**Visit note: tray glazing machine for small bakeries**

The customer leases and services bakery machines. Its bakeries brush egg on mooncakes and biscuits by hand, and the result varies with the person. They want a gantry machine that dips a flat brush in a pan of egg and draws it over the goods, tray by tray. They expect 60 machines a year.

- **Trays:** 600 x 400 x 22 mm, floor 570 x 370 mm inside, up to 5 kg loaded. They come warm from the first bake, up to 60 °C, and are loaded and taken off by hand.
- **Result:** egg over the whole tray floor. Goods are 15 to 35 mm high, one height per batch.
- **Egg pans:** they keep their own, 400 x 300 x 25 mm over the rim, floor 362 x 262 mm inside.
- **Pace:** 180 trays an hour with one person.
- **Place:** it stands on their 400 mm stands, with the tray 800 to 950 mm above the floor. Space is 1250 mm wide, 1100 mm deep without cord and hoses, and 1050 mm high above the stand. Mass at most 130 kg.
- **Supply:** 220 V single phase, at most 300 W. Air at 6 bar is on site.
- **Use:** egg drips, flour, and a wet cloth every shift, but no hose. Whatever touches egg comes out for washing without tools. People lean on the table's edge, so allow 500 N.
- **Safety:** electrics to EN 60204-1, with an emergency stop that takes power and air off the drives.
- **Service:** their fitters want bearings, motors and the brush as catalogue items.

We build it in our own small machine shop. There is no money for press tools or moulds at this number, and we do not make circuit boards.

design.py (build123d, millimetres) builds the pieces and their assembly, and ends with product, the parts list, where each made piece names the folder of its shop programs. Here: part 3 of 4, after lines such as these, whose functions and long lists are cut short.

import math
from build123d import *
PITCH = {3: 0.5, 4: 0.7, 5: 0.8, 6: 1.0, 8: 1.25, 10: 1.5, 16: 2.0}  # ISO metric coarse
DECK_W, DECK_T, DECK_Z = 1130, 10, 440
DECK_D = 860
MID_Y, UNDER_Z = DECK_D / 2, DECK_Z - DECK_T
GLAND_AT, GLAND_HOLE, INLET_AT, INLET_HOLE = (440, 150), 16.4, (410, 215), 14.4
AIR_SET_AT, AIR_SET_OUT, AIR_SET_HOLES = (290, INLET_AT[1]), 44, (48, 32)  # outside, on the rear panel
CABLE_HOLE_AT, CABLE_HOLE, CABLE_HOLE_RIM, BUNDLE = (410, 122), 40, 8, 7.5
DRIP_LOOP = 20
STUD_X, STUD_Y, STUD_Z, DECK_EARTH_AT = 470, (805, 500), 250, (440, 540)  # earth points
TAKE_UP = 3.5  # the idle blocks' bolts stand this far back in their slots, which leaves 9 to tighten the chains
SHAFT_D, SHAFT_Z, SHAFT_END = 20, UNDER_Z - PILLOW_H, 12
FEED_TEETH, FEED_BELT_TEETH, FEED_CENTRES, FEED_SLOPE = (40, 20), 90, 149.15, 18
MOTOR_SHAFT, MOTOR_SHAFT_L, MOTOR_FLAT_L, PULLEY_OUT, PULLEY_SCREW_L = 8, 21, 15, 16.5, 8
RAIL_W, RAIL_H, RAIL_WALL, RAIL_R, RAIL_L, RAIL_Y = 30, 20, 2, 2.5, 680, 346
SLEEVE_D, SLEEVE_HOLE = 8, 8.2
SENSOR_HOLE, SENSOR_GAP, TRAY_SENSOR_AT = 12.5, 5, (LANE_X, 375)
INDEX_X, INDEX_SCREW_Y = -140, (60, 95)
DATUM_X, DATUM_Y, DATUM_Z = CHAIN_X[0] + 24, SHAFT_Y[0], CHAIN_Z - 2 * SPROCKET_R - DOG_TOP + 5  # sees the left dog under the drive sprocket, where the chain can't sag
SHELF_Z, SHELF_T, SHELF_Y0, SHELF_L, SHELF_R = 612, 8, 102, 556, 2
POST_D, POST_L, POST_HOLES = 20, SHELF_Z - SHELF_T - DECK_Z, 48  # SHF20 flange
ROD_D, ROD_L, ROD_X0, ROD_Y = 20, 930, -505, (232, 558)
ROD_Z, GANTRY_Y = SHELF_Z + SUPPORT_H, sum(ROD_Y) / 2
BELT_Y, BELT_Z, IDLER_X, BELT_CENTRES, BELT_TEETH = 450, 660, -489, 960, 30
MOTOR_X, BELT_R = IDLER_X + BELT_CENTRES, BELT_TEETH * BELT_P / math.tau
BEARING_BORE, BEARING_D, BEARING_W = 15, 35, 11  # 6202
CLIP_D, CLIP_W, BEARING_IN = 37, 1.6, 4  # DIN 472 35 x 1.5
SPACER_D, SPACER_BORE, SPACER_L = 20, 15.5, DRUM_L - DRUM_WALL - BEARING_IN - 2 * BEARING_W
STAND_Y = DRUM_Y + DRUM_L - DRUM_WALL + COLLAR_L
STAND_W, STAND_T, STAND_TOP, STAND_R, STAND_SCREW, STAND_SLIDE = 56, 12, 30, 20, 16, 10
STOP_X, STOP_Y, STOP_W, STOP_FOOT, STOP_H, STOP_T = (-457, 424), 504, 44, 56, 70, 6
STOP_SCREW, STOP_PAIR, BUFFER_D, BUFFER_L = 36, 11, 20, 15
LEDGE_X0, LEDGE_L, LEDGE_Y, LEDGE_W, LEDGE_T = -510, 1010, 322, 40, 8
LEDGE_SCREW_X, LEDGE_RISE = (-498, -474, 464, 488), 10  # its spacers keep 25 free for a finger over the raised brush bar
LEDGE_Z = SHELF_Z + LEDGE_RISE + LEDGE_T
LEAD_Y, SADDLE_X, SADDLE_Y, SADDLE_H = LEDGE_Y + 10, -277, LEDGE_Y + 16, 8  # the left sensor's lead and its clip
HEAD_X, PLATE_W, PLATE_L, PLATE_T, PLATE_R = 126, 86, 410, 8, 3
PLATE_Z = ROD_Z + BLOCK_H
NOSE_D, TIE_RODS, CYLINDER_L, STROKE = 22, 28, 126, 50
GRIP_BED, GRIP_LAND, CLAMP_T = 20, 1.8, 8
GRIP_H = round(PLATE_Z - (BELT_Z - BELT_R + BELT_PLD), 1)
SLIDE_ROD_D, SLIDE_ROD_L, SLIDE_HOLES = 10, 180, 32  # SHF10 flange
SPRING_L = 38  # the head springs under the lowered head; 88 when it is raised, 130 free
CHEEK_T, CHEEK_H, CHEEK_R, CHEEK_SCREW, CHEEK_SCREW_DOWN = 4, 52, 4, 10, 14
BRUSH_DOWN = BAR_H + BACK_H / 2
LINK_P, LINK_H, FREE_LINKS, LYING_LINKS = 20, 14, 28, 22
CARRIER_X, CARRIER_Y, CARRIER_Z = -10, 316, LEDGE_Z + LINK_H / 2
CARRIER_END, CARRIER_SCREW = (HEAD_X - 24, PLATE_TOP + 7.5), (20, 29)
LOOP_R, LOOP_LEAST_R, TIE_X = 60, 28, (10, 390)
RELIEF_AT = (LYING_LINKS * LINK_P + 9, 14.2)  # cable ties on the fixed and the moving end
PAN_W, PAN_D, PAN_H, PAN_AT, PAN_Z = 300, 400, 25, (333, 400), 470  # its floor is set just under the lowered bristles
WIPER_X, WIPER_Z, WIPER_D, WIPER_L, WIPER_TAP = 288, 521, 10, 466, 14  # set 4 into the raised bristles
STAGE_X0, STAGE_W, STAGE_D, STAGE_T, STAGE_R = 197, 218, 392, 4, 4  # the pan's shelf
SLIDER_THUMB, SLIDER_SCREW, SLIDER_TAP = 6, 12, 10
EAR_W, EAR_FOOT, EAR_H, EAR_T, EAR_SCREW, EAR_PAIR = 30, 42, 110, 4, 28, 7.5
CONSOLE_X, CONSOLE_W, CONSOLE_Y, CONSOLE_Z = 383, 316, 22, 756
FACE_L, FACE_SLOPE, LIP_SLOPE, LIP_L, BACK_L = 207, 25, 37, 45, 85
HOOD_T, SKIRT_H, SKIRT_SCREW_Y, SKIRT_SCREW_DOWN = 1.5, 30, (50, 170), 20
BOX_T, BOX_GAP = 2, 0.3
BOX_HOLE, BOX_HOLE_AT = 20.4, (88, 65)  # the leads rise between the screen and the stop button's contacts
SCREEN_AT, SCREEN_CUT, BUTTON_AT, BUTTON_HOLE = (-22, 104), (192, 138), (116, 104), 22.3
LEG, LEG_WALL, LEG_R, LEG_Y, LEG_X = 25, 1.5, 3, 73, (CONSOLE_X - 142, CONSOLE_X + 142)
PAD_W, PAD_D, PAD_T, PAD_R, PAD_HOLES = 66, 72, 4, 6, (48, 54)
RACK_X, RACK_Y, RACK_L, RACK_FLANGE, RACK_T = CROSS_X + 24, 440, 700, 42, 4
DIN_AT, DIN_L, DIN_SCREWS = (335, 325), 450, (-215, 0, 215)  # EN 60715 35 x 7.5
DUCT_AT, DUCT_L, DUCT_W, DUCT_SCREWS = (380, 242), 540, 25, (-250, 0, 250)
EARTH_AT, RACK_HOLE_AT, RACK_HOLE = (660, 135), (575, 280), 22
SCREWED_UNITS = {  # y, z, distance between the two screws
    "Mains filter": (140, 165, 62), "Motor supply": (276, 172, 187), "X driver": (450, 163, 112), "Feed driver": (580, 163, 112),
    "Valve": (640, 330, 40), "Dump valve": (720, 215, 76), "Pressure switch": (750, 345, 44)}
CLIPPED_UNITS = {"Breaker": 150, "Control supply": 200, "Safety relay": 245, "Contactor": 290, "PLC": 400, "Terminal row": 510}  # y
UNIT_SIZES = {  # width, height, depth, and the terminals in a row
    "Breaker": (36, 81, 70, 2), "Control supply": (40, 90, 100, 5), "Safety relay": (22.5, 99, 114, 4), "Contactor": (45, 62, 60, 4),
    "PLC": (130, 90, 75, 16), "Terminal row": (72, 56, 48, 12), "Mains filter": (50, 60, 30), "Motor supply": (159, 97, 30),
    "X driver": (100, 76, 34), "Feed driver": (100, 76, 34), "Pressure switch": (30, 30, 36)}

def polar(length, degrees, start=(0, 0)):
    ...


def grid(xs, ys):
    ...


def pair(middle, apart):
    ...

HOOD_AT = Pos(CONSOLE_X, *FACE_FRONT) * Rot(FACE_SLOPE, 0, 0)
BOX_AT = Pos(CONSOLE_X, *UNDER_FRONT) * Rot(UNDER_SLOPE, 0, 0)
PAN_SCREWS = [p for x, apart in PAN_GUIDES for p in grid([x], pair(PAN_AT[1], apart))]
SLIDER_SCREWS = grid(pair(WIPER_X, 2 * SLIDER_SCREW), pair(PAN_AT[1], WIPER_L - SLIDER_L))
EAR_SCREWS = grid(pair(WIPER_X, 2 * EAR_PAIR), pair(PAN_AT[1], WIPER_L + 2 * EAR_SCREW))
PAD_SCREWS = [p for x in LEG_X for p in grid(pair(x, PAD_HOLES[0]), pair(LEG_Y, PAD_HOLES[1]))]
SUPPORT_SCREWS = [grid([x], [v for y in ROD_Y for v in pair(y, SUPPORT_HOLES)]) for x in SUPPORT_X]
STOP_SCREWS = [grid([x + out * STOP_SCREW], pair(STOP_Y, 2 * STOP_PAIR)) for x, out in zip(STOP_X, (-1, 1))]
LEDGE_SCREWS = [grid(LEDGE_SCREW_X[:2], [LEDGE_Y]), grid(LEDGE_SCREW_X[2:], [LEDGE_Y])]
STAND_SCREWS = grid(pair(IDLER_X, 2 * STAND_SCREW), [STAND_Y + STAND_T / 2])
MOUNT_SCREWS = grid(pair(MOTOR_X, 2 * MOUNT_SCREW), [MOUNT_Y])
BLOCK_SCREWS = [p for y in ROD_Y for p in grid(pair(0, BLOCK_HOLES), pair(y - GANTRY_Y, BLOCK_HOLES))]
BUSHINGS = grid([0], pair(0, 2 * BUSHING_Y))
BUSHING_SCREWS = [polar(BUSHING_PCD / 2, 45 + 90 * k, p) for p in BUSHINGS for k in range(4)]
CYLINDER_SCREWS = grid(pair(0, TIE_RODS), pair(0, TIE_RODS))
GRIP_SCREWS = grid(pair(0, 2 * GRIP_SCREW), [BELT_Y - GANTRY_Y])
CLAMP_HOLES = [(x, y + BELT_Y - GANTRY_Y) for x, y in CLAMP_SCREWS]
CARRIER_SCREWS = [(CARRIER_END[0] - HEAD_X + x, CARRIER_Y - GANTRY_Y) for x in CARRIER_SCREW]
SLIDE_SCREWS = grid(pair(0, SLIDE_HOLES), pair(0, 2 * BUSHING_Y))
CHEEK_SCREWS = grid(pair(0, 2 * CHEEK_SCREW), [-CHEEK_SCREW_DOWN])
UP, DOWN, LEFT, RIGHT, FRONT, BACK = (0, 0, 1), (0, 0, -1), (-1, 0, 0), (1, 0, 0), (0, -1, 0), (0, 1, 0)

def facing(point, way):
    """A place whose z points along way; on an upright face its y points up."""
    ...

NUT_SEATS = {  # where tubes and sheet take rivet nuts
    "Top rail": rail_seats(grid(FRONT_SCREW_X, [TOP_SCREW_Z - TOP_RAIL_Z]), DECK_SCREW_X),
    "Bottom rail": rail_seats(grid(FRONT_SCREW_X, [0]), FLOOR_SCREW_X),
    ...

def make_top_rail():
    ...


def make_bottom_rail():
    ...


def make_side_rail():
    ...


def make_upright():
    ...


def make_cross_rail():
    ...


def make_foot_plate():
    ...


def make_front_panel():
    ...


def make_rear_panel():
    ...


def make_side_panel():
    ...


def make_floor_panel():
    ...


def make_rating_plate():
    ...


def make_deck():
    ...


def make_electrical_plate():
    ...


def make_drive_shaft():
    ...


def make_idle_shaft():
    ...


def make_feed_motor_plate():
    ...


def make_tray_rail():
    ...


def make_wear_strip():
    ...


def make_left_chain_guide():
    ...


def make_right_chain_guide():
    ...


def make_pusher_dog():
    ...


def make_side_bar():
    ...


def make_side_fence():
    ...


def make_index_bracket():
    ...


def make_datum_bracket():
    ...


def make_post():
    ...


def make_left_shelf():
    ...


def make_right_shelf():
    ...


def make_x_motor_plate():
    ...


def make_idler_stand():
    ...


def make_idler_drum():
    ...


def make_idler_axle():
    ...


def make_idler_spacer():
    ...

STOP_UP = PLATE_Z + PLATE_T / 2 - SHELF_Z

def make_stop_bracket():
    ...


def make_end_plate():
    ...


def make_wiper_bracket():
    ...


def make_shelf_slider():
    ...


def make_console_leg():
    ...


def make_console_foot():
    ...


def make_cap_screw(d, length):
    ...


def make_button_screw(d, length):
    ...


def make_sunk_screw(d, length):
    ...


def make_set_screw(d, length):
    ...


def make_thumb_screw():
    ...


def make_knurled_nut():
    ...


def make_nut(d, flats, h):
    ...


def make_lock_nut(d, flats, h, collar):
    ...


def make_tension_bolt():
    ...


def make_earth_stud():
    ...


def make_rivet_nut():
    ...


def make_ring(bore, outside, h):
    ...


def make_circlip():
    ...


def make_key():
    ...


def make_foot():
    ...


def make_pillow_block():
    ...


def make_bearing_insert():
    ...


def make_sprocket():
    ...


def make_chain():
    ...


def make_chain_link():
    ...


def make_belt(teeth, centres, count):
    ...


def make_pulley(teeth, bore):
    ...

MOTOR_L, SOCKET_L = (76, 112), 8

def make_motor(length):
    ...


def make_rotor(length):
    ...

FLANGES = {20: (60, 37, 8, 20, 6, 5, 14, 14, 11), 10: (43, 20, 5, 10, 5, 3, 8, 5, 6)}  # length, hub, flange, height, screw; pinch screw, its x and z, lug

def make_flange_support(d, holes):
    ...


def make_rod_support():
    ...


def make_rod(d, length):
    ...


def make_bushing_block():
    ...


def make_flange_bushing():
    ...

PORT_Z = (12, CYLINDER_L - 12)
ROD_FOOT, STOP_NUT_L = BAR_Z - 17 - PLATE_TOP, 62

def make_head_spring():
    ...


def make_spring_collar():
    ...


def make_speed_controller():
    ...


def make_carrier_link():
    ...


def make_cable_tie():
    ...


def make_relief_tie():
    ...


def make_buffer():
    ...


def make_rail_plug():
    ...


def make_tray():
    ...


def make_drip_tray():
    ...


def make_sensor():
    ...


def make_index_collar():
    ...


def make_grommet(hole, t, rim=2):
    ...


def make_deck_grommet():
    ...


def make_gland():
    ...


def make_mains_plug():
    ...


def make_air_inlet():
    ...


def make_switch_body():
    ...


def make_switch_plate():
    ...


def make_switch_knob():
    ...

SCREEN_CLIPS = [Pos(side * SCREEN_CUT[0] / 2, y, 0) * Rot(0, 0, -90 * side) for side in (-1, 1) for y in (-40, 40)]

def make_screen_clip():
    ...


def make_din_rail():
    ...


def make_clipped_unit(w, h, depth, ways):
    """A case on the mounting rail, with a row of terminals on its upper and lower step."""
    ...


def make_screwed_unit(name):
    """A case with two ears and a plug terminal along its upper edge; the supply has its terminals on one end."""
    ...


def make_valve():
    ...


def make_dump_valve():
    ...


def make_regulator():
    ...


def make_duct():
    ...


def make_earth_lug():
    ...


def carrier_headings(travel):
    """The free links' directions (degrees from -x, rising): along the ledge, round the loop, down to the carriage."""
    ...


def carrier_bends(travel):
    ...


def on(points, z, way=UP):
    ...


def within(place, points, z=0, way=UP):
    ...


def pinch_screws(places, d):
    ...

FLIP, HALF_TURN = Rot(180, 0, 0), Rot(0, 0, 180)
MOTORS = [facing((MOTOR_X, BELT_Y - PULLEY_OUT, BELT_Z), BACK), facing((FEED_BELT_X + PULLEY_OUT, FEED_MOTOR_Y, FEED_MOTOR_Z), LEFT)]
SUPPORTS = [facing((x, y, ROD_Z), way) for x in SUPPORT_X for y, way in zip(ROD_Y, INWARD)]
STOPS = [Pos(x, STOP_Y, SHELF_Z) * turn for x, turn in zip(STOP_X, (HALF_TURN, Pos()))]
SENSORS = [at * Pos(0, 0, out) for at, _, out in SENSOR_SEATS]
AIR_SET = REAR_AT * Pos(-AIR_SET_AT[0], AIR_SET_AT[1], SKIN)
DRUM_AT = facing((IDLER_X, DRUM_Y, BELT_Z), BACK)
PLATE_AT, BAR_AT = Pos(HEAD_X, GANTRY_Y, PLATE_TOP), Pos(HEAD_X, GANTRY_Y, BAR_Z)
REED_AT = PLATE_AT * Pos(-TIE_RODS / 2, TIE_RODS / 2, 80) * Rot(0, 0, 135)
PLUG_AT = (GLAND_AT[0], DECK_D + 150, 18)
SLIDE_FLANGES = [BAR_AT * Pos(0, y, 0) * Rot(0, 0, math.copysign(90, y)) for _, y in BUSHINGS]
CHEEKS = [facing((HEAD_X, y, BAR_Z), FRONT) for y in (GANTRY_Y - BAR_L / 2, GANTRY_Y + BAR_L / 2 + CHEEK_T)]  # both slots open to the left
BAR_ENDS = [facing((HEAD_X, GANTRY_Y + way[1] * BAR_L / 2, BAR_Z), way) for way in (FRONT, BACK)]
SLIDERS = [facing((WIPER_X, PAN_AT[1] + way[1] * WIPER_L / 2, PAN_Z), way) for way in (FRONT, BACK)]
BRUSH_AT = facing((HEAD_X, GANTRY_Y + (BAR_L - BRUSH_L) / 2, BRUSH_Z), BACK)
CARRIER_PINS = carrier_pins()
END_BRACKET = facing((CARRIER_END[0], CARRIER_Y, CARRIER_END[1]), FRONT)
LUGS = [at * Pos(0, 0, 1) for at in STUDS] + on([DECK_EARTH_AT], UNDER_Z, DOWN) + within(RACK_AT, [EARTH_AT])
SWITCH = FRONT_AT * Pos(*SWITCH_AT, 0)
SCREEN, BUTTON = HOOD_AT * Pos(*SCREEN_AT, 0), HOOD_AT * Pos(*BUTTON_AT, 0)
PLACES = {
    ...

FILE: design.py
    "Support screw": on(SUPPORT_SCREWS[0] + SUPPORT_SCREWS[1], SHELF_Z + 10),
    "Rod pinch screw": [at * facing((-15, 15, 0), LEFT) for at in SUPPORTS],
    "Guide rod": [facing((ROD_X0, y, ROD_Z), RIGHT) for y in ROD_Y],
    "X motor plate": MOTORS[:1],
    "X motor": MOTORS[:1],
    "X rotor": MOTORS[:1],
    "X pulley": [MOTORS[0] * Pos(0, 0, PULLEY_OUT)],
    "X belt": [facing((IDLER_X, BELT_Y, BELT_Z), FRONT)],
    "Idler stand": [facing((IDLER_X, STAND_Y, BELT_Z), BACK)],
    "Stand screw": on(STAND_SCREWS + MOUNT_SCREWS, SHELF_Z - SHELF_T, DOWN),
    "Idler drum": [DRUM_AT],
    "Idler inner ring": [DRUM_AT * Pos(0, 0, z) for z in (BEARING_IN, BEARING_IN + BEARING_W + SPACER_L)],
    "Idler outer ring": [DRUM_AT * Pos(0, 0, z) for z in (BEARING_IN, BEARING_IN + BEARING_W + SPACER_L)],
    "Idler spacer": [DRUM_AT * Pos(0, 0, BEARING_IN + BEARING_W)],
    "Idler circlip": [DRUM_AT * Pos(0, 0, BEARING_IN - 1.5)],
    "Idler axle": [facing((IDLER_X, STAND_Y, BELT_Z), FRONT)],
    "Idler washer": [DRUM_AT * Pos(0, 0, BEARING_IN) * FLIP],
    "Idler screw": [DRUM_AT * Pos(0, 0, BEARING_IN - 1.6) * FLIP],
    "Tension washer": [facing((IDLER_X, STAND_Y + STAND_T, BELT_Z), BACK)],
    "Tension screw": [facing((IDLER_X, STAND_Y + STAND_T + 1.6, BELT_Z), BACK)],
    "Stop bracket": STOPS,
    "Bracket screw": on(STOP_SCREWS[0] + STOP_SCREWS[1], SHELF_Z + STOP_T),
    "Buffer": [at * facing((0, STOP_PAIR, STOP_UP), LEFT) for at in STOPS],
    "Buffer nut": [at * facing((STOP_T, STOP_PAIR, STOP_UP), RIGHT) for at in STOPS],
    "Ledge spacer": on(LEDGE_SCREWS[0] + LEDGE_SCREWS[1], SHELF_Z),
    "Carrier ledge": on([(0, LEDGE_Y)], LEDGE_Z),
    "Ledge screw": on(LEDGE_SCREWS[0] + LEDGE_SCREWS[1], LEDGE_Z),
    "Lead clip": on([(SADDLE_X, SADDLE_Y)], LEDGE_Z),
    "Lead clip screw": on([(SADDLE_X, SADDLE_Y)], LEDGE_Z + SADDLE_H),
    "Carrier run": [facing((CARRIER_X, CARRIER_Y, CARRIER_Z), BACK)],
    "Cable tie": [facing((x, CARRIER_Y, CARRIER_Z), RIGHT) for x in TIE_X],
    "Carrier link": [facing((x, CARRIER_Y, z), BACK) * Rot(0, 0, turn) for (x, z), turn in zip(CARRIER_PINS, carrier_headings(0))],
    "Carrier bracket": [END_BRACKET],
    "Relief tie": [facing((x, CARRIER_Y, z), RIGHT) for x, z in ((CARRIER_X + RELIEF_AT[0], CARRIER_Z), (CARRIER_END[0] + RELIEF_AT[1], CARRIER_END[1]))],
    "Carrier screw": within(PLATE_AT, CARRIER_SCREWS, 2.5),

    "Carriage plate": [PLATE_AT],
    "Bushing block": [facing((HEAD_X, y, ROD_Z), RIGHT) for y in ROD_Y],
    "Block screw": within(PLATE_AT, BLOCK_SCREWS),
    "Flange bushing": within(PLATE_AT, BUSHINGS),
    "Bushing screw": within(PLATE_AT, BUSHING_SCREWS, 6),
    "Cylinder": [PLATE_AT],
    "Cylinder screw": within(PLATE_AT, CYLINDER_SCREWS, -PLATE_T, DOWN),
    "Speed controller": [PLATE_AT * facing((20, 0, z), RIGHT) * Rot(0, 0, turn) for z, turn in zip(PORT_Z, (-90, 0))],
    "Reed switch": [REED_AT],
    "Reed switch screw": [REED_AT * facing((0, -9, 6), FRONT)],
    "Belt block": [Pos(HEAD_X, BELT_Y, PLATE_Z - GRIP_H) * FLIP],
    "Belt block screw": within(PLATE_AT, GRIP_SCREWS),
    "Belt clamp": [Pos(HEAD_X, BELT_Y, PLATE_Z - GRIP_H - GRIP_LAND - CLAMP_T)],
    "Clamp screw": within(PLATE_AT, CLAMP_HOLES),
    "Piston rod": [PLATE_AT],
    "Stop nut": [PLATE_AT * Pos(0, 0, CYLINDER_L)],
    "Stop lock nut": [PLATE_AT * Pos(0, 0, CYLINDER_L + STOP_NUT_L)],
    "Rod lock nut": [BAR_AT],
    "Brush bar": [BAR_AT],
    "Slide rod": within(BAR_AT, BUSHINGS),
    "Head spring": within(PLATE_AT, BUSHINGS, 6),
    "Spring collar": within(PLATE_AT, BUSHINGS, 6 + SPRING_L),
    "Slide flange": SLIDE_FLANGES,
    "Slide flange screw": within(BAR_AT, SLIDE_SCREWS, FLANGES[SLIDE_ROD_D][2]),
    "Slide pinch screw": pinch_screws(SLIDE_FLANGES, SLIDE_ROD_D),
    "End plate": CHEEKS,
    "End plate screw": [p for at in BAR_ENDS for p in within(at, CHEEK_SCREWS, CHEEK_T)],
    "Brush back": [BRUSH_AT],
    "Bristles": [BRUSH_AT],
    "Brush nut": [at * Pos(0, -BRUSH_DOWN, CHEEK_T) for at in BAR_ENDS],

    "Egg pan": on([PAN_AT], PAN_Z),
    "Pan shelf": [Pos(0, 0, PAN_Z)],
    "Shelf slider": SLIDERS,
    "Slider screw": on(SLIDER_SCREWS, PAN_Z - STAGE_T, DOWN),
    "Pan guide screw": on(PAN_SCREWS, PAN_Z),
    "Wiper bracket": [Pos(WIPER_X, y, DECK_Z) * turn for y, turn in zip(pair(PAN_AT[1], WIPER_L), (HALF_TURN, Pos()))],
    "Wiper bracket screw": on(EAR_SCREWS, DECK_Z + EAR_T),
    "Wiper rod": [facing((WIPER_X, PAN_AT[1] - WIPER_L / 2, WIPER_Z), BACK)],
    "Thumb screw": [at * Pos(0, up, EAR_T) for up in (WIPER_Z - PAN_Z, SLIDER_THUMB) for at in SLIDERS],

    "Console foot": on(grid(LEG_X, [LEG_Y]), DECK_Z),
    "Console screw": on(PAD_SCREWS, DECK_Z + PAD_T),
    "Console leg": on(grid(LEG_X, [LEG_Y]), DECK_Z + PAD_T),
    "Console box": [BOX_AT],
    "Console gland": within(BOX_AT, [BOX_HOLE_AT], 0, DOWN),
    "Console gland nut": within(BOX_AT, [BOX_HOLE_AT], BOX_T),
    "Console hood": [HOOD_AT],
    "Hood screw": [HOOD_AT * facing((way[0] * CONSOLE_W / 2, y, -SKIRT_SCREW_DOWN), way) for way in (LEFT, RIGHT) for y in SKIRT_SCREW_Y],
    "Touch screen": [SCREEN],
    "Screen glass": [SCREEN],
    "Screen clip": [SCREEN * at for at in SCREEN_CLIPS],
    "Clip screw": [SCREEN * at * facing((0, 5, -HOOD_T - 16), DOWN) for at in SCREEN_CLIPS],
    "Stop button": [BUTTON],
    "Mushroom": [BUTTON],
    "Contact block": [BUTTON * Pos(0, 0, -HOOD_T)],
}
RIVETED = [(f"{name}-{k + 1}", at * seat) for name, seats in NUT_SEATS.items() for k, at in enumerate(PLACES[name]) for seat in seats]
PLACES["Rivet nut"] = [at for _, at in RIVETED]


# ---------------------------------------------------------------- the product

STAINLESS, ALUMINIUM = "stainless steel 304", "aluminium 6061-T6"
X_MOTOR, FEED_MOTOR = "stepper motor NEMA 23 x 76, 2 N m, 48 V 3 A", "stepper motor NEMA 23 x 112, 3 N m, 48 V 4 A"
DRIVER = "stepper driver 48 V, 5.6 A peak, plug terminals"
CYLINDER = "air cylinder, double acting, through rod, bore 25, adjustable stroke 50"
PILLOW, CARRIER = "pillow block bearing UCP204, sealed", "cable carrier chain 10 x 16, pitch 20, R28"
MAIN_SWITCH, PANEL = "rotary main switch, two poles, 230 V 20 A", "touch screen 7 inch, 24 V 6 W"
CHAIN = "roller chain 08B-1, 120 links, one a joining link with M2 lugs"
BRUSH = "lath brush 45 x 337 for glazing, food-grade silicone bristles 36 long, an M5 stud at each end"
STOP_BUTTON = "emergency stop button 22 mm, latching, two break contacts"


def made(folder, material, finish=None):
    return {"folder": folder, "material": material, "finish": finish or {STAINLESS: "stainless steel", ALUMINIUM: "aluminium"}[material]}


def fastener(name):
    return {"bought": name, "material": STAINLESS, "finish": "stainless steel"}


def bought(name, material, finish, grams=None, *threads):
    return {"bought": name, "material": material, "finish": finish, **({"grams": grams} if grams else {}), **({"threads": threads} if threads else {})}


def male(d, z0, z1, pitch=None):
    return {"male": True, "d": d, "pitch": pitch or PITCH[d], "from": (0, 0, z0), "to": (0, 0, z1)}


def female(d, z0, z1, pitch=None):
    return {**male(d, z0, z1, pitch), "male": False}


def females(d, mouths, depth, pitch=None):
    return [{**female(d, 0, 0, pitch), "from": tuple(at.position), "to": tuple((at * Pos(0, 0, -depth)).position)} for at in mouths]


def some(name, *numbers):
    return [f"{name}-{k}" for k in numbers or range(1, len(PLACES[name]) + 1)]


def every(*names):
    return [copy for name in names for copy in some(name)]


def joined(how, first, second):
    return [[a, b, how] for a, b in zip(first, second, strict=True)]


def put(copies, way, travel=60):
    return {"put": copies, "from": way, "travel": travel}


def axial(name, *numbers, travel=45, sign=1):
    """Steps that bring copies in along their own z, those that point the same way together."""
    ways = {}
    for copy in some(name, *numbers):
        at = PLACES[name][int(copy.rpartition("-")[2]) - 1]
        ways.setdefault(tuple(round(sign * v, 6) + 0.0 for v in at.z_axis.direction), []).append(copy)
    return [put(copies, way, travel) for way, copies in ways.items()]


def group(name, steps, way, travel=200):
    return [{"group": name, "steps": steps}, put(["@" + name], way, travel)]


def first(copy):
    return {"put": [copy]}


def sensor_steps(name, k):
    seat = SENSORS.index(PLACES[name][k - 1]) + 1
    return [*axial(name, k, sign=-1, travel=30), *axial("Sensor nut", 2 * seat - 1, 2 * seat)]


def earth_steps(k):
    return [*axial("Earth stud", k), *axial("Earth shim", k), *axial("Earth lug", k), *axial("Earth washer", k), *axial("Earth nut", k)]


def shaft_steps(k):
    """Bearings, keys and sprockets on the drive shaft (1) or the idle shaft (2)."""
    ends = (2 * k - 1, 2 * k)
    return [*[put([f"Pillow block-{n}", f"Bearing insert-{n}"], way, 150) for n, way in zip(ends, (LEFT, RIGHT))], *axial("Insert screw", *ends),
            *axial("Key", *ends), *axial("Sprocket", *ends, sign=-1, travel=100), *axial("Hub screw", *ends)]


def shelf_steps(k):
    """The flanges, the plate's screws and the end stop of the left (1) or right (2) shelf."""
    return [*axial("Post flange", 2 * k + 3, 2 * k + 4), *axial("Flange screw", *range(4 * k + 5, 4 * k + 9)), *axial("Stand screw", 2 * k - 1, 2 * k),
            put(some("Stop bracket", k), UP, 100), *axial("Bracket screw", 2 * k - 1, 2 * k), *axial("Buffer", k), *axial("Buffer nut", k)]


HEAD = every("Piston rod", "Stop nut", "Stop lock nut", "Rod lock nut", "Brush bar", "Slide rod", "Spring collar", "Slide flange", "Slide flange screw", "Slide pinch screw",
             "End plate", "End plate screw", "Brush back", "Bristles", "Brush nut")
LINKS = [f"carrier link {k + 1}" for k in range(FREE_LINKS)]
REST_BENDS, MOST_BEND = carrier_bends(0), 42
FRAME_NUTS, CONSOLE_NUTS = ([k + 1 for k, (host, _) in enumerate(RIVETED) if (host == "Console box-1") == wanted] for wanted in (False, True))
HOOD_OUT = (0, *polar(1, 180 - LIP_SLOPE))

ORDER = [
    first("Bottom rail-1"), put(some("Side rail", 1, 2), UP), put(some("Bottom rail", 2), UP), put(some("Cross rail", 1) + every("Foot plate"), UP),
    put(every("Upright"), UP), put(every("Top rail"), UP), put(some("Side rail", 3, 4), UP), put(some("Cross rail", 2), UP),
    *axial("Rivet nut", *FRAME_NUTS, travel=20), *earth_steps(1),
    *[step for k in range(1, 5) for step in group(f"foot {k}", [first(f"Foot-{k}"), put(some("Foot nut", k), UP)], DOWN)],
    put(every("Floor panel"), FRONT, 900), *axial("Floor screw"),
    {"group": "electrics", "steps": [
        first("Electrical plate-1"), put(every("Plate grommet", "Mounting rail", "Duct", *SCREWED_UNITS), RIGHT),
        *axial("Earth lug", 7), *axial("Earth washer", 7), *axial("Unit screw"), *axial("Valve screw"), put(every(*CLIPPED_UNITS), RIGHT)]},
    {"put": ["@electrics"], "path": [(50, 0, 0), (0, 0, 400)]}, *axial("Plate screw"),
    *group("deck", [
        first("Deck-1"), put(every("Deck grommet"), UP), put(every("Index bracket"), DOWN), *axial("Index screw"),
        *sensor_steps("Sensor", 1), *sensor_steps("Sensor", 2),
        *axial("Earth lug", 6), *axial("Earth washer", 6), *axial("Earth screw"),
        *group("feed motor", [
            first("Feed motor plate-1"), put(every("Feed motor", "Feed rotor"), RIGHT), *axial("Motor screw", 5, 6, 7, 8),
            *axial("Motor nut", 5, 6, 7, 8, travel=130), *axial("Feed pulley"), *axial("Pulley screw", 2)], DOWN),
        *axial("Feed plate screw"),
        *group("drive shaft", [
            first("Drive shaft-1"), put(every("Index collar"), LEFT, 250), *axial("Index flag"), *shaft_steps(1),
            *axial("Key", 5), put(every("Shaft pulley"), RIGHT), *axial("Hub screw", 5)], DOWN),
        *group("idle shaft", [first("Idle shaft-1"), *shaft_steps(2)], DOWN),
        *axial("Pillow washer", 1, 2, 3, 4, 6, 8), {"put": some("Pillow washer", 5, 7), "path": [(0, -TAKE_UP, 0), (0, 0, -45)]}, *axial("Pillow bolt"),
        put(every("Datum bracket"), DOWN), *axial("Datum screw"), *sensor_steps("Sensor", 3),
        {"put": every("Feed belt"), "in_place": "wound"},  # an endless belt: with the motor slid in, it goes over the small pulley and slides onto the large one
        put(every("Left chain guide", "Right chain guide"), UP), *axial("Guide screw"),
        *[{"put": [f"Chain-{k}", f"Chain link-{k}"], "in_place": "threaded"} for k in (1, 2)]], UP),  # the lugged link closes each chain
    *axial("Deck screw"), put(every("Pusher dog"), UP), *axial("Dog screw"), *axial("Dog nut"),
    put(every("Tray rail"), UP), *axial("Rail plug"), *axial("Rail sleeve"), put(every("Wear strip"), UP), *axial("Strip screw"),
    put(every("Side bar", "Side fence", "Wiper bracket"), UP, 150), *axial("Side bar screw", travel=60), *axial("Fence screw"), *axial("Wiper bracket screw"),
    *group("pan shelf", [first("Pan shelf-1"), put(every("Shelf slider"), UP), *axial("Slider screw"), *axial("Pan guide screw")], UP),
    put(every("Wiper rod"), UP), *axial("Thumb screw"),
    *axial("Post flange", 1, 2, 3, 4), *axial("Flange screw", *range(1, 9)), put(every("Post"), UP), *axial("Post pinch screw", 1, 2, 3, 4),
    *group("left shelf", [
        first("Left shelf-1"), put(every("Idler stand"), UP), *shelf_steps(1),
        *group("idler", [
            first("Idler drum-1"), put(["Idler inner ring-2", "Idler outer ring-2"], FRONT, 110), put(every("Idler spacer"), FRONT, 110),
            put(["Idler inner ring-1", "Idler outer ring-1"], FRONT), put(every("Idler circlip"), FRONT), put(every("Idler axle"), BACK, 110),
            *axial("Idler washer"), *axial("Idler screw")], UP),
        *axial("Tension washer"), *axial("Tension screw"), *sensor_steps("End sensor", 1)], UP),
    *group("right shelf", [
        first("Right shelf-1"),
        *group("x motor", [
            first("X motor plate-1"), put(every("X motor", "X rotor"), FRONT), *axial("Motor screw", 1, 2, 3, 4),
            *axial("Motor nut", 1, 2, 3, 4, travel=90), *axial("X pulley"), *axial("Pulley screw", 1)], UP),
        *shelf_steps(2), *sensor_steps("End sensor", 2)], UP),
    *axial("Post pinch screw", 5, 6, 7, 8),

    *group("carriage", [
        first("Carriage plate-1"), put(every("Bushing block", "Belt block"), DOWN), *axial("Block screw"), *axial("Belt block screw"),
        *axial("Flange bushing"), *axial("Bushing screw"), put(every("Carrier bracket"), UP), *axial("Carrier screw"),
        put(every("Cylinder", "Piston rod"), UP, 200), *axial("Cylinder screw"), *axial("Speed controller"), put(every("Reed switch"), (-0.7071, 0.7071, 0)),
        *axial("Reed switch screw"),
        *axial("Stop nut", travel=100), *axial("Stop lock nut"), put(every("Rod lock nut"), DOWN),
        *group("brush head", [
            first("Brush bar-1"), *axial("Slide flange"), *axial("Slide flange screw"), *axial("Slide rod"), *axial("Slide pinch screw"),
            put(some("End plate", 1), FRONT), put(some("End plate", 2), BACK), *axial("End plate screw")], DOWN),
        *axial("Head spring", travel=60), *axial("Spring collar"),
        put(every("Guide rod"), LEFT, 700), put(some("Rod support", 1, 2), LEFT), put(some("Rod support", 3, 4), RIGHT)], UP, 450),
    *axial("Support screw"), *axial("Rod pinch screw"),
    {"put": every("X belt"), "in_place": "threaded"}, {"put": every("Belt clamp"), "path": [(0, 0, -12), (-150, 0, 0), (0, -60, 0), (0, 0, 300)]}, *axial("Clamp screw", travel=60),
    put(every("Ledge spacer"), UP, 20), put(every("Carrier ledge"), LEFT, 1100), *axial("Ledge screw"), *axial("Lead clip"), *axial("Lead clip screw"),
    put(every("Carrier run"), RIGHT, 600), {"put": every("Cable tie"), "in_place": "tied"},
    *[{"put": [link], "in_place": "threaded"} for link in every("Carrier link")],  # each link snaps onto the one before
    {"put": every("Relief tie"), "in_place": "tied"},
    *group("console stand", [
        first("Console box-1"), put(every("Console leg"), DOWN), put(every("Console foot"), DOWN), *axial("Rivet nut", *CONSOLE_NUTS, travel=20),
        *axial("Console gland"), *axial("Console gland nut")], FRONT, 350),
    *axial("Console screw"),
    *group("console hood", [
        first("Console hood-1"), put(every("Touch screen", "Screen glass"), tuple(HOOD_AT.z_axis.direction)),
        *[{"put": [clip], "path": [tuple(at.y_axis.direction * 5), tuple(at.z_axis.direction * -90)]} for clip, at in zip(every("Screen clip"), PLACES["Screen clip"])],
        *axial("Clip screw"),
        *axial("Stop button"), *axial("Mushroom"), *axial("Contact block", sign=-1)], HOOD_OUT),
    *axial("Hood screw"),
    *group("left panel", [first("Side panel-1"), *earth_steps(4)], LEFT), *group("right panel", [first("Side panel-2"), *earth_steps(5)], RIGHT),
    *group("rear panel", [
        first("Rear panel-1"), *earth_steps(3), *axial("Mains gland"), *axial("Gland nut"), *axial("Air inlet"), *axial("Inlet nut"),
        *axial("Regulator"), *axial("Regulator screw", travel=100), *axial("Regulator nut")], BACK),
    *group("front panel", [
        first("Front panel-1"), *earth_steps(2),
        *axial("Main switch", sign=-1), *axial("Switch plate"), *axial("Switch screw"), *axial("Switch knob"), *axial("Rating plate")], FRONT),
    *axial("Panel screw"),
    put(every("Mains plug"), BACK), put(every("Drip tray"), BACK, 850), put(every("Egg pan"), RIGHT, 450), put(every("Tray"), FRONT, 650),
    {"put": every("Brush back", "Bristles"), "path": [(-60, 0, 0), (0, 0, 25), (0, -650, 0)]}, *axial("Brush nut", travel=20),  # by hand, as after each wash
]


def traverse(start, end, speed=500):
    count = math.ceil(abs(end - start) / LINK_P)
    travels = [start + (end - start) * (k + 1) / count for k in range(count)]
    return [{"move": {"traverse": x, **{link: round(bend - rest, 5) for link, bend, rest in zip(LINKS, carrier_bends(x), REST_BENDS)}},
             "seconds": abs(end - start) / count / speed, "steady": True} for x in travels]


# ---------------------------------------------------------------- cables and air tubes

def laid(d, *corners, body="frame"):
    """Points along straight runs whose corners are rounded to 3.5 diameters."""
    corners = [Vector(c) for c in corners]
    ways = [(b - a).normalized() for a, b in zip(corners, corners[1:])]
    points = [(corners[0], ways[0])]
    for corner, before, after in zip(corners[1:], ways, ways[1:]):
        reach = 3.5 * d * math.tan(math.radians(before.get_angle(after) / 2))
        points += [(corner - before * reach, before), (corner + after * reach, after)] * (reach > 0.1)
    return [[body, tuple(at), tuple(way)] for at, way in points + [(corners[-1], ways[-1])]]


def cable(d, finish, *corners):
    return {"d": d, "finish": finish, "through": laid(d, *corners)}


def rack(y, z, out):
    return RACK_X + out, y, z


def edge(name, side):
    """The height of a unit's lower (-1) or upper (1) terminals."""
    if name in CLIPPED_UNITS:
        return DIN_AT[1] + side * UNIT_SIZES[name][1] / 2
    return SCREWED_UNITS[name][1] + UNIT_SIZES[name][1] / 2 + 8


def ducted(d, finish, out, start, y0, end, y1):
    """From one unit to another, through the duct's slots at y0 and y1."""
    along = [rack(y, DUCT_AT[1], out) for y in (y0, y1)] * (y0 != y1)
    return cable(d, finish, rack(y0, edge(start, -1), out), *along, rack(y1, edge(end, -1), out))


def supplied(finish, out, z, end, y):
    """From a terminal on the motor supply's end, through the duct's nearest slot, to a unit's terminal at y."""
    return cable(4, finish, rack(SUPPLY_END, z, out), rack(SUPPLY_SLOT, z, out), rack(SUPPLY_SLOT, DUCT_AT[1], out), rack(y, DUCT_AT[1], out), rack(y, edge(end, -1), out))


def through_deck(column, row):
    return CABLE_HOLE_AT[0] + BUNDLE * column, CABLE_HOLE_AT[1] + BUNDLE * row


def risen(column, row, y, z, out):
    """From the top of a unit, down to a drip loop under the deck's grommet, and up through it."""
    (x, hole_y), level = through_deck(column, row), UNDER_Z - 31 + 7 * row
    return [rack(y, z, out), rack(y, level, out), (x, y, level), (x, hole_y, level - DRIP_LOOP), (x, hole_y, DECK_Z + 35)]


def over_shelf(d, x):
    """Round the right shelf's front edge and back along its top."""
    z = SHELF_Z + d / 2 + 0.5
    return [(x, SHELF_Y0 - 24, SHELF_Z - (45 if d == 6 else 70)), (x, SHELF_Y0 - 24, z), (x, ROD_Y[0] - 20, z)]


def carried(d, finish, lane, x, before, after):
    """From the cabinet through the cable carrier; after: its corners on the carriage."""
    y = CARRIER_Y + lane
    links = [[link, ((a[0] + b[0]) / 2, y, (a[1] + b[1]) / 2), tuple(Vector(b[0] - a[0], 0, b[1] - a[1]).normalized())]
             for link, a, b in zip(LINKS, CARRIER_PINS, CARRIER_PINS[1:])]
    fixed = laid(d, *before, *over_shelf(d, x), (x, ROD_Y[0] + 30, CARRIER_Z), (x, y, CARRIER_Z), (CARRIER_X + LINK_P / 2, y, CARRIER_Z))
    bracket = (CARRIER_END[0] + LINK_P / 2, y, CARRIER_END[1])
    return {"d": d, "finish": finish, "through": fixed + links + laid(d, bracket, (HEAD_X + after[0], *bracket[1:]), *after[1:], body="carriage")}


def spot(place, *point):
    return tuple((place * Pos(*point)).position)


def bond(k, y, *corners):
    """An earth wire from the terminal row to lug k."""
    return cable(3, EARTH, rack(y, edge("Terminal row", 1), 20), rack(y, BOND_Z, 20), *corners, ENDS[k])


def plated(d, finish, before, dy, dz, after):
    """From behind the electrical plate, through its grommet."""
    y, z = RACK_HOLE_AT[0] + dy, RACK_HOLE_AT[1] + dz
    return cable(d, finish, *before, (before[-1][0], y, z), (after[0][0], y, z), *after)


PLC_TOP, AIR = edge("PLC", 1), "#dfe6e6 plastic"
SUPPLY_END, SUPPLY_SLOT = SCREWED_UNITS["Motor supply"][0] + UNIT_SIZES["Motor supply"][0] / 2 + 8, 390
BLACK, GREY, WHITE, BLUE, EARTH = "black rubber", "light grey plastic", "white plastic", "blue plastic", "#9bc030 plastic"
BOND_Z, ENDS = 366, [spot(at, 0, 16, 3) for at in LUGS]
TAILS = [spot(at, 0, 0, -50) for at in SENSORS]
SOCKETS = [spot(at, 0, 0, -length - SOCKET_L) for at, length in zip(MOTORS, MOTOR_L)]
PORTS = [spot(at, 0, -8, 9) for at in PLACES["Speed controller"]]
REED_TAIL, LEDGE_TOP = spot(REED_AT, 0, 6.6, -5), LEDGE_Z + 2.1
CONSOLE_LEADS = [[spot(BOX_AT * Pos(*BOX_HOLE_AT), *at) for at in lead] for lead in (
    ((0, -3, -42), (0, -3, 10), (0, -5, 32)), ((0, 3, -52), (0, 3, 26), (BUTTON_AT[0] - 10 - BOX_HOLE_AT[0], 3, 26)))]

# 220 V 1.5 A: plug, cord and terminal row, main switch, breaker C6 with a 30 mA residual-current trip, filter; from there the control supply and, through the contactor, the motor supply.
# Earth: the cord's third core, terminal row, and from there a wire each to the frame, the four panels, the deck and the electrical plate.
# 48 V 4.2 A from the motor supply: X driver and feed driver (5.6 A peak each), and from each a screened 4 x 1 mm2 cable to its motor (3 A and 4 A).
# 24 V 2.5 A from the control supply: safety relay, contactor coil, PLC, and through the PLC the touch screen, the valve and the sensors; through the relay the dump valve.
# PLC outputs: step and direction to each driver; Y4 and Y6 the valve's up and down coils; Y5 the safety relay's reset. Its serial port and 24 V go to the touch screen in the black lead.
# PLC inputs: X0 left end, X1 right end, X2 head up (reed switch), X3 dog datum, X4 tray present, X5 air pressure, X6 safety relay closed, X7 drive shaft turning.
# The feed homes by running forward until a dog passes the datum sensor; the chains have no end to run into.
# The stop button's two contacts reach the safety relay in the white lead; the relay drops the contactor, and with it both drivers, and the dump valve.
# Air, 6 bar: outside a lockable shut-off that exhausts and the filter regulator; inside the dump valve, the pressure switch and the valve; two tubes through the carrier to the cylinder.
# Without power the valve stays where it is and the dump valve vents the cylinder: the two head springs raise the head and hold it up. Air returns through the soft start, with the up coil already on, or a valve left at "down" would lower the head again.
CABLES = [
    cable(8, BLACK, PLUG_AT, (PLUG_AT[0], DECK_D + 105, PLUG_AT[2]), (GLAND_AT[0], DECK_D + 60, GLAND_AT[1]), (GLAND_AT[0], 530, GLAND_AT[1]), (GLAND_AT[0], 530, 304), rack(530, 304, 33.6)),
    cable(6, BLACK, rack(500, 304, 33.6), (440, 500, 304), (440, 150, 304), (440, 100, 322), spot(SWITCH, 12, -13, -58)),
    cable(5, BLACK, spot(SWITCH, -12, 13, -58), (416, 82, 348), rack(82, 348, 30), rack(82, 388, 30), rack(150, 388, 30), rack(150, edge("Breaker", 1), 30)),
    cable(3, EARTH, rack(530, edge("Terminal row", -1), 31), rack(530, DUCT_AT[1], 31), rack(630, DUCT_AT[1], 31), rack(630, 214, 31),
          rack(EARTH_AT[0], 175, 3), rack(EARTH_AT[0], EARTH_AT[1] + 16, 3)),
    *[bond(k, y, (ENDS[k][0], y, BOND_Z), (*ENDS[k][:2], BOND_Z)) for k, y in ((0, 510), (1, 480), (2, 520))],
    bond(3, 530, (455, 530, BOND_Z), (455, STUD_Y[0], BOND_Z), (455, STUD_Y[0], 300), (*ENDS[3][:2], 300)),
    bond(4, STUD_Y[1], (*ENDS[4][:2], BOND_Z)),
    bond(5, 490, (ENDS[5][0], 490, BOND_Z), (ENDS[5][0], 490, ENDS[5][2])),
    ducted(4, BLACK, 16, "Breaker", 150, "Mains filter", 150),
    ducted(4, BLACK, 21, "Mains filter", 130, "Control supply", 190),
    ducted(4, BLACK, 11, "Mains filter", 130, "Contactor", 270),
    supplied(BLACK, 13, 150, "Contactor", 290),
    supplied("red plastic", 17.5, 175, "X driver", 470),
    supplied("red plastic", 22, 195, "Feed driver", 550),
    ducted(4, BLUE, 26, "Control supply", 210, "Safety relay", 250),
    ducted(4, BLUE, 36, "Control supply", 210, "PLC", 350),
    ducted(4, BLUE, 31, "Safety relay", 250, "Contactor", 310),
    ducted(4, GREY, 26.5, "PLC", 430, "X driver", 430),
    ducted(4, GREY, 26.5, "PLC", 450, "Feed driver", 570),
    cable(4, BLUE, rack(250, edge("Safety relay", 1), 16), rack(250, 392, 16), rack(345, 392, 16), rack(345, PLC_TOP, 16)),
    cable(4, GREY, rack(690, 330, 23), rack(690, 330, 42), rack(690, 385, 42), rack(440, 385, 42), rack(440, PLC_TOP, 42)),
    cable(4, GREY, rack(590, 330, 23), rack(590, 330, 47), rack(590, 392, 47), rack(447, 392, 47), rack(447, PLC_TOP, 47)),
    cable(4, BLUE, rack(709, DUCT_AT[1] + 6, 36), rack(250, DUCT_AT[1] + 6, 36), rack(250, edge("Safety relay", -1), 36)),
    cable(4, GREY, rack(750, edge("Pressure switch", 1), 20), rack(750, 416, 20), rack(455, 416, 20), rack(455, PLC_TOP, 20)),
    plated(6, BLACK, [SOCKETS[1], (RACK_X - 25, *SOCKETS[1][1:]), (RACK_X - 25, 450, RACK_HOLE_AT[1] - 4.5)], 0, -4.5, [rack(575, 185, 70), rack(575, 185, 34)]),
    plated(4, GREY, [TAILS[2], (INDEX_X, RACK_HOLE_AT[0] + 4.6, SHAFT_Z)], 4.6, 1.5, [rack(580, 385, 95), rack(418, 385, 95), rack(418, 385, 42), rack(418, PLC_TOP, 42)]),
    plated(4, GREY, [TAILS[3], (*TRAY_SENSOR_AT, RACK_HOLE_AT[1] + 1.5)], -4.6, 1.5, [rack(570, 385, 81), rack(432, 385, 81), rack(432, 385, 42), rack(432, PLC_TOP, 42)]),
    plated(4, GREY, [TAILS[4], (-200, DATUM_Y, DATUM_Z), (-200, DATUM_Y, RACK_HOLE_AT[1] + 4.5)], 0, 4.5, [rack(575, 385, 88), rack(425, 385, 88), rack(425, 385, 42), rack(425, PLC_TOP, 42)]),
    cable(6, BLACK, rack(450, 185, 34), (through_deck(0, -1)[0], 450, 185), (*through_deck(0, -1), 185 - DRIP_LOOP), (*through_deck(0, -1), DECK_Z + 35), *over_shelf(6, 476),
          (MOTOR_X, SOCKETS[0][1] - 45, BELT_Z), SOCKETS[0]),
    cable(4, GREY, *risen(1, 0, 405, PLC_TOP, 30), *over_shelf(4, 500), (500, LEDGE_Y - 45, LEDGE_TOP), (500, LEAD_Y, LEDGE_TOP), (-528, LEAD_Y, LEDGE_TOP),
          (-528, *TAILS[0][1:]), TAILS[0]),
    cable(4, GREY, *risen(1, -1, 375, PLC_TOP, 30), *over_shelf(4, 509), (512, LEDGE_Y - 45, LEDGE_TOP), (512, *TAILS[1][1:]), TAILS[1]),
    cable(5, BLACK, *risen(-1, 0, 360, PLC_TOP, 30), (*through_deck(-1, 0), 585), (380, 72, 575), (380, 72, 458), (442, 72, 458), (443, 72, 512), (478, 68, 560),
          (460, 68, 598), (502, 70, 625), (480, 100, 675), *CONSOLE_LEADS[0], spot(SCREEN, 90, -20, -19)),
    cable(5, WHITE, *risen(-1, -1, 240, edge("Safety relay", 1), 30), (*through_deck(-1, -1), 540), (388, 62, 540), (390, 62, 482), (430, 62, 482), (427, 62, 596),
          (468, 56, 612), (506, 72, 662), *CONSOLE_LEADS[1]),
    cable(8, BLUE, spot(AIR_SET, -32, 0, AIR_SET_OUT), spot(PLACES["Air inlet"][0], 0, 0, AIR_SET_OUT), spot(PLACES["Air inlet"][0], 0, 0, 13)),
    cable(8, BLUE, (INLET_AT[0], DECK_D - 21, INLET_AT[1]), (INLET_AT[0], 800, INLET_AT[1]), rack(800, 215, 28), rack(752, 215, 28)),
    cable(6, BLUE, rack(688, 215, 28), rack(664, 215, 28), rack(664, 256, 28), rack(640, 284, 9), rack(640, 302, 9)),
    cable(4, BLUE, rack(740, 228, 40), rack(758, 228, 40), rack(758, 280, 40), rack(758, 305, 18), rack(758, 330, 18)),
    carried(6, AIR, -4.8, 483, risen(0, 1, 632, 358, 9), (66, (HEAD_X + 66, 350, 712), (*PORTS[1][:2], 745), PORTS[1])),
    carried(6, AIR, 1.4, 490, risen(1, 1, 648, 358, 9), (29, (PORTS[0][0], 355, PORTS[0][2]), PORTS[0])),
    carried(3, GREY, 6.2, 495, risen(0, 0, 390, PLC_TOP, 30), (6, (HEAD_X + 6, 335, 712), (HEAD_X - 28, 375, 715), (*REED_TAIL[:2], 722), REED_TAIL)),
]


if __name__ == "__main__":
    top_rail = make_top_rail()
    bottom_rail = make_bottom_rail()
    side_rail = make_side_rail()
    upright = make_upright()
    cross_rail = make_cross_rail()
    foot_plate = make_foot_plate()
    rivet_nut = make_rivet_nut()
    foot = make_foot()
    foot_nut = make_nut(16, 24, 8)
    button_m5x12 = make_button_screw(5, 12)
    side_panel = make_side_panel()
    button_m4x16 = make_button_screw(4, 16)
    sunk_m5x20 = make_sunk_screw(5, 20)
    button_m5x16 = make_button_screw(5, 16)
    earth_stud = make_earth_stud()
    earth_shim = make_ring(6, 12, 1)
    earth_lug = make_earth_lug()
    earth_washer = make_ring(4.3, 8, 0.5)
    earth_nut = make_nut(4, 7, 3.2)
    button_m4x6 = make_button_screw(4, 6)
    cap_m4x25 = make_cap_screw(4, 25)
    key_piece = make_key()
    sprocket = make_sprocket()
    set_m6x10 = make_set_screw(6, 10)
    pillow_block = make_pillow_block()
    bearing_insert = make_bearing_insert()
    set_m6x6 = make_set_screw(6, 6)
    pillow_washer = make_ring(9, 28, 3)
    cap_m8x25 = make_cap_screw(8, 25)
    button_m5x10 = make_button_screw(5, 10)
    sensor = make_sensor()
    sensor_nut = make_nut(12, 17, 4)
    button_m5x20 = make_button_screw(5, 20)
    motor_nut = make_lock_nut(5, 8, 4.7, 6.2)
    set_m5x8 = make_set_screw(5, PULLEY_SCREW_L)
    chain = make_chain()
    ledge_spacer = make_ring(5.3, 10, LEDGE_RISE)
    cap_m5x20 = make_cap_screw(5, 20)
    tray_rail = make_tray_rail()
    rail_plug = make_rail_plug()
    rail_sleeve = make_ring(4.3, SLEEVE_D, RAIL_H - RAIL_WALL)
    wear_strip = make_wear_strip()
    sunk_m4x30 = make_sunk_screw(4, 30)
    chain_link = make_chain_link()
    pusher_dog = make_pusher_dog()
    button_m4x20 = make_button_screw(4, 20)
    lock_nut_m4 = make_lock_nut(4, 7, 3.2, 5)
    button_m4x10 = make_button_screw(4, 10)
    cap_m6x55 = make_cap_screw(6, 55)
    post = make_post()
    post_flange = make_flange_support(POST_D, POST_HOLES)
    cap_m6x16 = make_cap_screw(6, 16)
    rod_support = make_rod_support()
    cap_m5x25 = make_cap_screw(5, 25)
    guide_rod = make_rod(ROD_D, ROD_L)
    idler_inner_ring = make_ring(BEARING_BORE, 21.4, BEARING_W)
    idler_outer_ring = make_ring(21.5, BEARING_D, BEARING_W)
    stop_bracket = make_stop_bracket()
    buffer = make_buffer()
    buffer_nut = make_lock_nut(6, 10, 5.2, 7)
    sunk_m5x25 = make_sunk_screw(5, 25)
    cable_tie = make_cable_tie()
    relief_tie = make_relief_tie()
    carrier_link = make_carrier_link()
    button_m3x10 = make_button_screw(3, 10)
    bushing_block = make_bushing_block()
    button_m6x16 = make_button_screw(6, 16)
    flange_bushing = make_flange_bushing()
    button_m4x12 = make_button_screw(4, 12)
    cap_m5x16 = make_cap_screw(5, 16)
    speed_controller = make_speed_controller()
    cap_m4x45 = make_cap_screw(4, 45)
    slide_rod = make_rod(SLIDE_ROD_D, SLIDE_ROD_L)
    head_spring = make_head_spring()
    spring_collar = make_spring_collar()
    slide_flange = make_flange_support(SLIDE_ROD_D, SLIDE_HOLES)
    cap_m3x12 = make_cap_screw(3, 12)
    end_plate = make_end_plate()
    cap_m5x12 = make_cap_screw(5, 12)
    brush_nut = make_knurled_nut()
    shelf_slider = make_shelf_slider()
    cap_m5x8 = make_cap_screw(5, 8)
    wiper_bracket = make_wiper_bracket()
    thumb_screw = make_thumb_screw()
    console_foot = make_console_foot()
    console_leg = make_console_leg()
    screen_clip = make_screen_clip()
    cap_m4x16 = make_cap_screw(4, 16)

    assembly = Compound(children=[
        *[at * top_rail for at in PLACES["Top rail"]],  # Top rail
        *[at * bottom_rail for at in PLACES["Bottom rail"]],  # Bottom rail
        *[at * side_rail for at in PLACES["Side rail"]],  # Side rail
        *[at * upright for at in PLACES["Upright"]],  # Upright
        *[at * cross_rail for at in PLACES["Cross rail"]],  # Cross rail
        *[at * foot_plate for at in PLACES["Foot plate"]],  # Foot plate
        *[at * rivet_nut for at in PLACES["Rivet nut"]],  # Rivet nut
        *[at * foot for at in PLACES["Foot"]],  # Foot
        *[at * foot_nut for at in PLACES["Foot nut"]],  # Foot nut
        PLACES["Floor panel"][0] * make_floor_panel(),  # Floor panel-1
        *[at * button_m5x12 for at in PLACES["Floor screw"]],  # Floor screw
        PLACES["Drip tray"][0] * make_drip_tray(),  # Drip tray-1
        PLACES["Front panel"][0] * make_front_panel(),  # Front panel-1
        PLACES["Rear panel"][0] * make_rear_panel(),  # Rear panel-1
        *[at * side_panel for at in PLACES["Side panel"]],  # Side panel
        *[at * button_m5x12 for at in PLACES["Panel screw"]],  # Panel screw
        PLACES["Rating plate"][0] * make_rating_plate(),  # Rating plate-1
        PLACES["Main switch"][0] * make_switch_body(),  # Main switch-1
        PLACES["Switch plate"][0] * make_switch_plate(),  # Switch plate-1
        PLACES["Switch knob"][0] * make_switch_knob(),  # Switch knob-1
        *[at * button_m4x16 for at in PLACES["Switch screw"]],  # Switch screw
        PLACES["Mains gland"][0] * make_gland(),  # Mains gland-1
        PLACES["Gland nut"][0] * make_nut(16, 22, 5),  # Gland nut-1
        PLACES["Mains plug"][0] * make_mains_plug(),  # Mains plug-1
        PLACES["Air inlet"][0] * make_air_inlet(),  # Air inlet-1
        PLACES["Inlet nut"][0] * make_nut(14, 17, 4),  # Inlet nut-1
        PLACES["Deck"][0] * make_deck(),  # Deck-1
        *[at * sunk_m5x20 for at in PLACES["Deck screw"]],  # Deck screw
        PLACES["Deck grommet"][0] * make_deck_grommet(),  # Deck grommet-1
        PLACES["Electrical plate"][0] * make_electrical_plate(),  # Electrical plate-1
        *[at * button_m5x16 for at in PLACES["Plate screw"]],  # Plate screw
        PLACES["Plate grommet"][0] * make_grommet(RACK_HOLE, RACK_T),  # Plate grommet-1
        PLACES["Mounting rail"][0] * make_din_rail(),  # Mounting rail-1
        PLACES["Duct"][0] * make_duct(),  # Duct-1
        PLACES["Breaker"][0] * make_clipped_unit(*UNIT_SIZES["Breaker"]),  # Breaker-1
        PLACES["Control supply"][0] * make_clipped_unit(*UNIT_SIZES["Control supply"]),  # Control supply-1
        PLACES["Safety relay"][0] * make_clipped_unit(*UNIT_SIZES["Safety relay"]),  # Safety relay-1
        PLACES["Contactor"][0] * make_clipped_unit(*UNIT_SIZES["Contactor"]),  # Contactor-1
        PLACES["PLC"][0] * make_clipped_unit(*UNIT_SIZES["PLC"]),  # PLC-1
        PLACES["Terminal row"][0] * make_clipped_unit(*UNIT_SIZES["Terminal row"]),  # Terminal row-1
        PLACES["Mains filter"][0] * make_screwed_unit("Mains filter"),  # Mains filter-1
        PLACES["Motor supply"][0] * make_screwed_unit("Motor supply"),  # Motor supply-1
        PLACES["X driver"][0] * make_screwed_unit("X driver"),  # X driver-1
        PLACES["Feed driver"][0] * make_screwed_unit("Feed driver"),  # Feed driver-1
        PLACES["Valve"][0] * make_valve(),  # Valve-1
        PLACES["Regulator"][0] * make_regulator(),  # Regulator-1
        *[at * button_m4x10 for at in PLACES["Regulator screw"]],  # Regulator screw
        *[at * lock_nut_m4 for at in PLACES["Regulator nut"]],  # Regulator nut
        PLACES["Dump valve"][0] * make_dump_valve(),  # Dump valve-1
        PLACES["Pressure switch"][0] * make_screwed_unit("Pressure switch"),  # Pressure switch-1
        *[at * earth_stud for at in PLACES["Earth stud"]],  # Earth stud
        *[at * earth_shim for at in PLACES["Earth shim"]],  # Earth shim
        *[at * earth_lug for at in PLACES["Earth lug"]],  # Earth lug
        *[at * earth_washer for at in PLACES["Earth washer"]],  # Earth washer
        *[at * earth_nut for at in PLACES["Earth nut"]],  # Earth nut
        PLACES["Earth screw"][0] * button_m4x10,  # Earth screw-1
        *[at * button_m4x6 for at in PLACES["Unit screw"]],  # Unit screw
        *[at * cap_m4x25 for at in PLACES["Valve screw"]],  # Valve screw
        PLACES["Drive shaft"][0] * make_drive_shaft(),  # Drive shaft-1
        PLACES["Idle shaft"][0] * make_idle_shaft(),  # Idle shaft-1
        *[at * key_piece for at in PLACES["Key"]],  # Key
        *[at * sprocket for at in PLACES["Sprocket"]],  # Sprocket
        PLACES["Shaft pulley"][0] * make_pulley(FEED_TEETH[0], SHAFT_D),  # Shaft pulley-1
        *[at * set_m6x10 for at in PLACES["Hub screw"]],  # Hub screw
        *[at * pillow_block for at in PLACES["Pillow block"]],  # Pillow block
        *[at * bearing_insert for at in PLACES["Bearing insert"]],  # Bearing insert
        *[at * set_m6x6 for at in PLACES["Insert screw"]],  # Insert screw
        *[at * pillow_washer for at in PLACES["Pillow washer"]],  # Pillow washer
        *[at * cap_m8x25 for at in PLACES["Pillow bolt"]],  # Pillow bolt
        PLACES["Index collar"][0] * make_index_collar(),  # Index collar-1
        PLACES["Index flag"][0] * make_cap_screw(6, 8),  # Index flag-1
        PLACES["Index bracket"][0] * make_index_bracket(),  # Index bracket-1
        *[at * button_m5x10 for at in PLACES["Index screw"]],  # Index screw
        PLACES["Datum bracket"][0] * make_datum_bracket(),  # Datum bracket-1
        *[at * button_m5x10 for at in PLACES["Datum screw"]],  # Datum screw
        *[at * sensor for at in PLACES["End sensor"]],  # End sensor
        *[at * sensor for at in PLACES["Sensor"]],  # Sensor
        *[at * sensor_nut for at in PLACES["Sensor nut"]],  # Sensor nut
        PLACES["Feed motor plate"][0] * make_feed_motor_plate(),  # Feed motor plate-1
        *[at * sunk_m5x20 for at in PLACES["Feed plate screw"]],  # Feed plate screw
        PLACES["Feed motor"][0] * make_motor(MOTOR_L[1]),  # Feed motor-1
        PLACES["Feed rotor"][0] * make_rotor(MOTOR_L[1]),  # Feed rotor-1
        PLACES["Feed pulley"][0] * make_pulley(FEED_TEETH[1], MOTOR_SHAFT),  # Feed pulley-1
        *[at * button_m5x20 for at in PLACES["Motor screw"]],  # Motor screw
        *[at * motor_nut for at in PLACES["Motor nut"]],  # Motor nut
        *[at * set_m5x8 for at in PLACES["Pulley screw"]],  # Pulley screw
        PLACES["Feed belt"][0] * make_belt(FEED_TEETH, FEED_CENTRES, FEED_BELT_TEETH),  # Feed belt-1
        *[at * chain for at in PLACES["Chain"]],  # Chain
        PLACES["Left chain guide"][0] * make_left_chain_guide(),  # Left chain guide-1
        PLACES["Right chain guide"][0] * make_right_chain_guide(),  # Right chain guide-1
        *[at * sunk_m5x20 for at in PLACES["Guide screw"]],  # Guide screw
        *[at * tray_rail for at in PLACES["Tray rail"]],  # Tray rail
        *[at * rail_plug for at in PLACES["Rail plug"]],  # Rail plug
        *[at * rail_sleeve for at in PLACES["Rail sleeve"]],  # Rail sleeve
        *[at * wear_strip for at in PLACES["Wear strip"]],  # Wear strip
        *[at * sunk_m4x30 for at in PLACES["Strip screw"]],  # Strip screw
        *[at * chain_link for at in PLACES["Chain link"]],  # Chain link
        *[at * pusher_dog for at in PLACES["Pusher dog"]],  # Pusher dog
        *[at * button_m4x20 for at in PLACES["Dog screw"]],  # Dog screw
        *[at * lock_nut_m4 for at in PLACES["Dog nut"]],  # Dog nut
        PLACES["Tray"][0] * make_tray(),  # Tray-1
        PLACES["Side bar"][0] * make_side_bar(),  # Side bar-1
        *[at * cap_m6x55 for at in PLACES["Side bar screw"]],  # Side bar screw
        PLACES["Side fence"][0] * make_side_fence(),  # Side fence-1
        *[at * button_m5x12 for at in PLACES["Fence screw"]],  # Fence screw
        *[at * post for at in PLACES["Post"]],  # Post
        *[at * post_flange for at in PLACES["Post flange"]],  # Post flange
        *[at * cap_m6x16 for at in PLACES["Flange screw"]],  # Flange screw
        *[at * cap_m5x20 for at in PLACES["Post pinch screw"]],  # Post pinch screw
        PLACES["Left shelf"][0] * make_left_shelf(),  # Left shelf-1
        PLACES["Right shelf"][0] * make_right_shelf(),  # Right shelf-1
        *[at * rod_support for at in PLACES["Rod support"]],  # Rod support
        *[at * cap_m6x16 for at in PLACES["Support screw"]],  # Support screw
        *[at * cap_m5x25 for at in PLACES["Rod pinch screw"]],  # Rod pinch screw
        *[at * guide_rod for at in PLACES["Guide rod"]],  # Guide rod
        PLACES["X motor plate"][0] * make_x_motor_plate(),  # X motor plate-1
        PLACES["X motor"][0] * make_motor(MOTOR_L[0]),  # X motor-1
        PLACES["X rotor"][0] * make_rotor(MOTOR_L[0]),  # X rotor-1
        PLACES["X pulley"][0] * make_pulley(BELT_TEETH, MOTOR_SHAFT),  # X pulley-1
        PLACES["X belt"][0] * make_belt((BELT_TEETH, BELT_TEETH), BELT_CENTRES, 414),  # X belt-1
        PLACES["Idler stand"][0] * make_idler_stand(),  # Idler stand-1
        *[at * cap_m5x20 for at in PLACES["Stand screw"]],  # Stand screw
        PLACES["Idler drum"][0] * make_idler_drum(),  # Idler drum-1
        *[at * idler_inner_ring for at in PLACES["Idler inner ring"]],  # Idler inner ring
        *[at * idler_outer_ring for at in PLACES["Idler outer ring"]],  # Idler outer ring
        PLACES["Idler spacer"][0] * make_idler_spacer(),  # Idler spacer-1
        PLACES["Idler circlip"][0] * make_circlip(),  # Idler circlip-1
        PLACES["Idler axle"][0] * make_idler_axle(),  # Idler axle-1
        PLACES["Idler washer"][0] * make_ring(6.4, 18, 1.6),  # Idler washer-1
        PLACES["Idler screw"][0] * make_button_screw(6, 12),  # Idler screw-1
        PLACES["Tension washer"][0] * make_ring(8.4, 16, 1.6),  # Tension washer-1
        PLACES["Tension screw"][0] * make_tension_bolt(),  # Tension screw-1
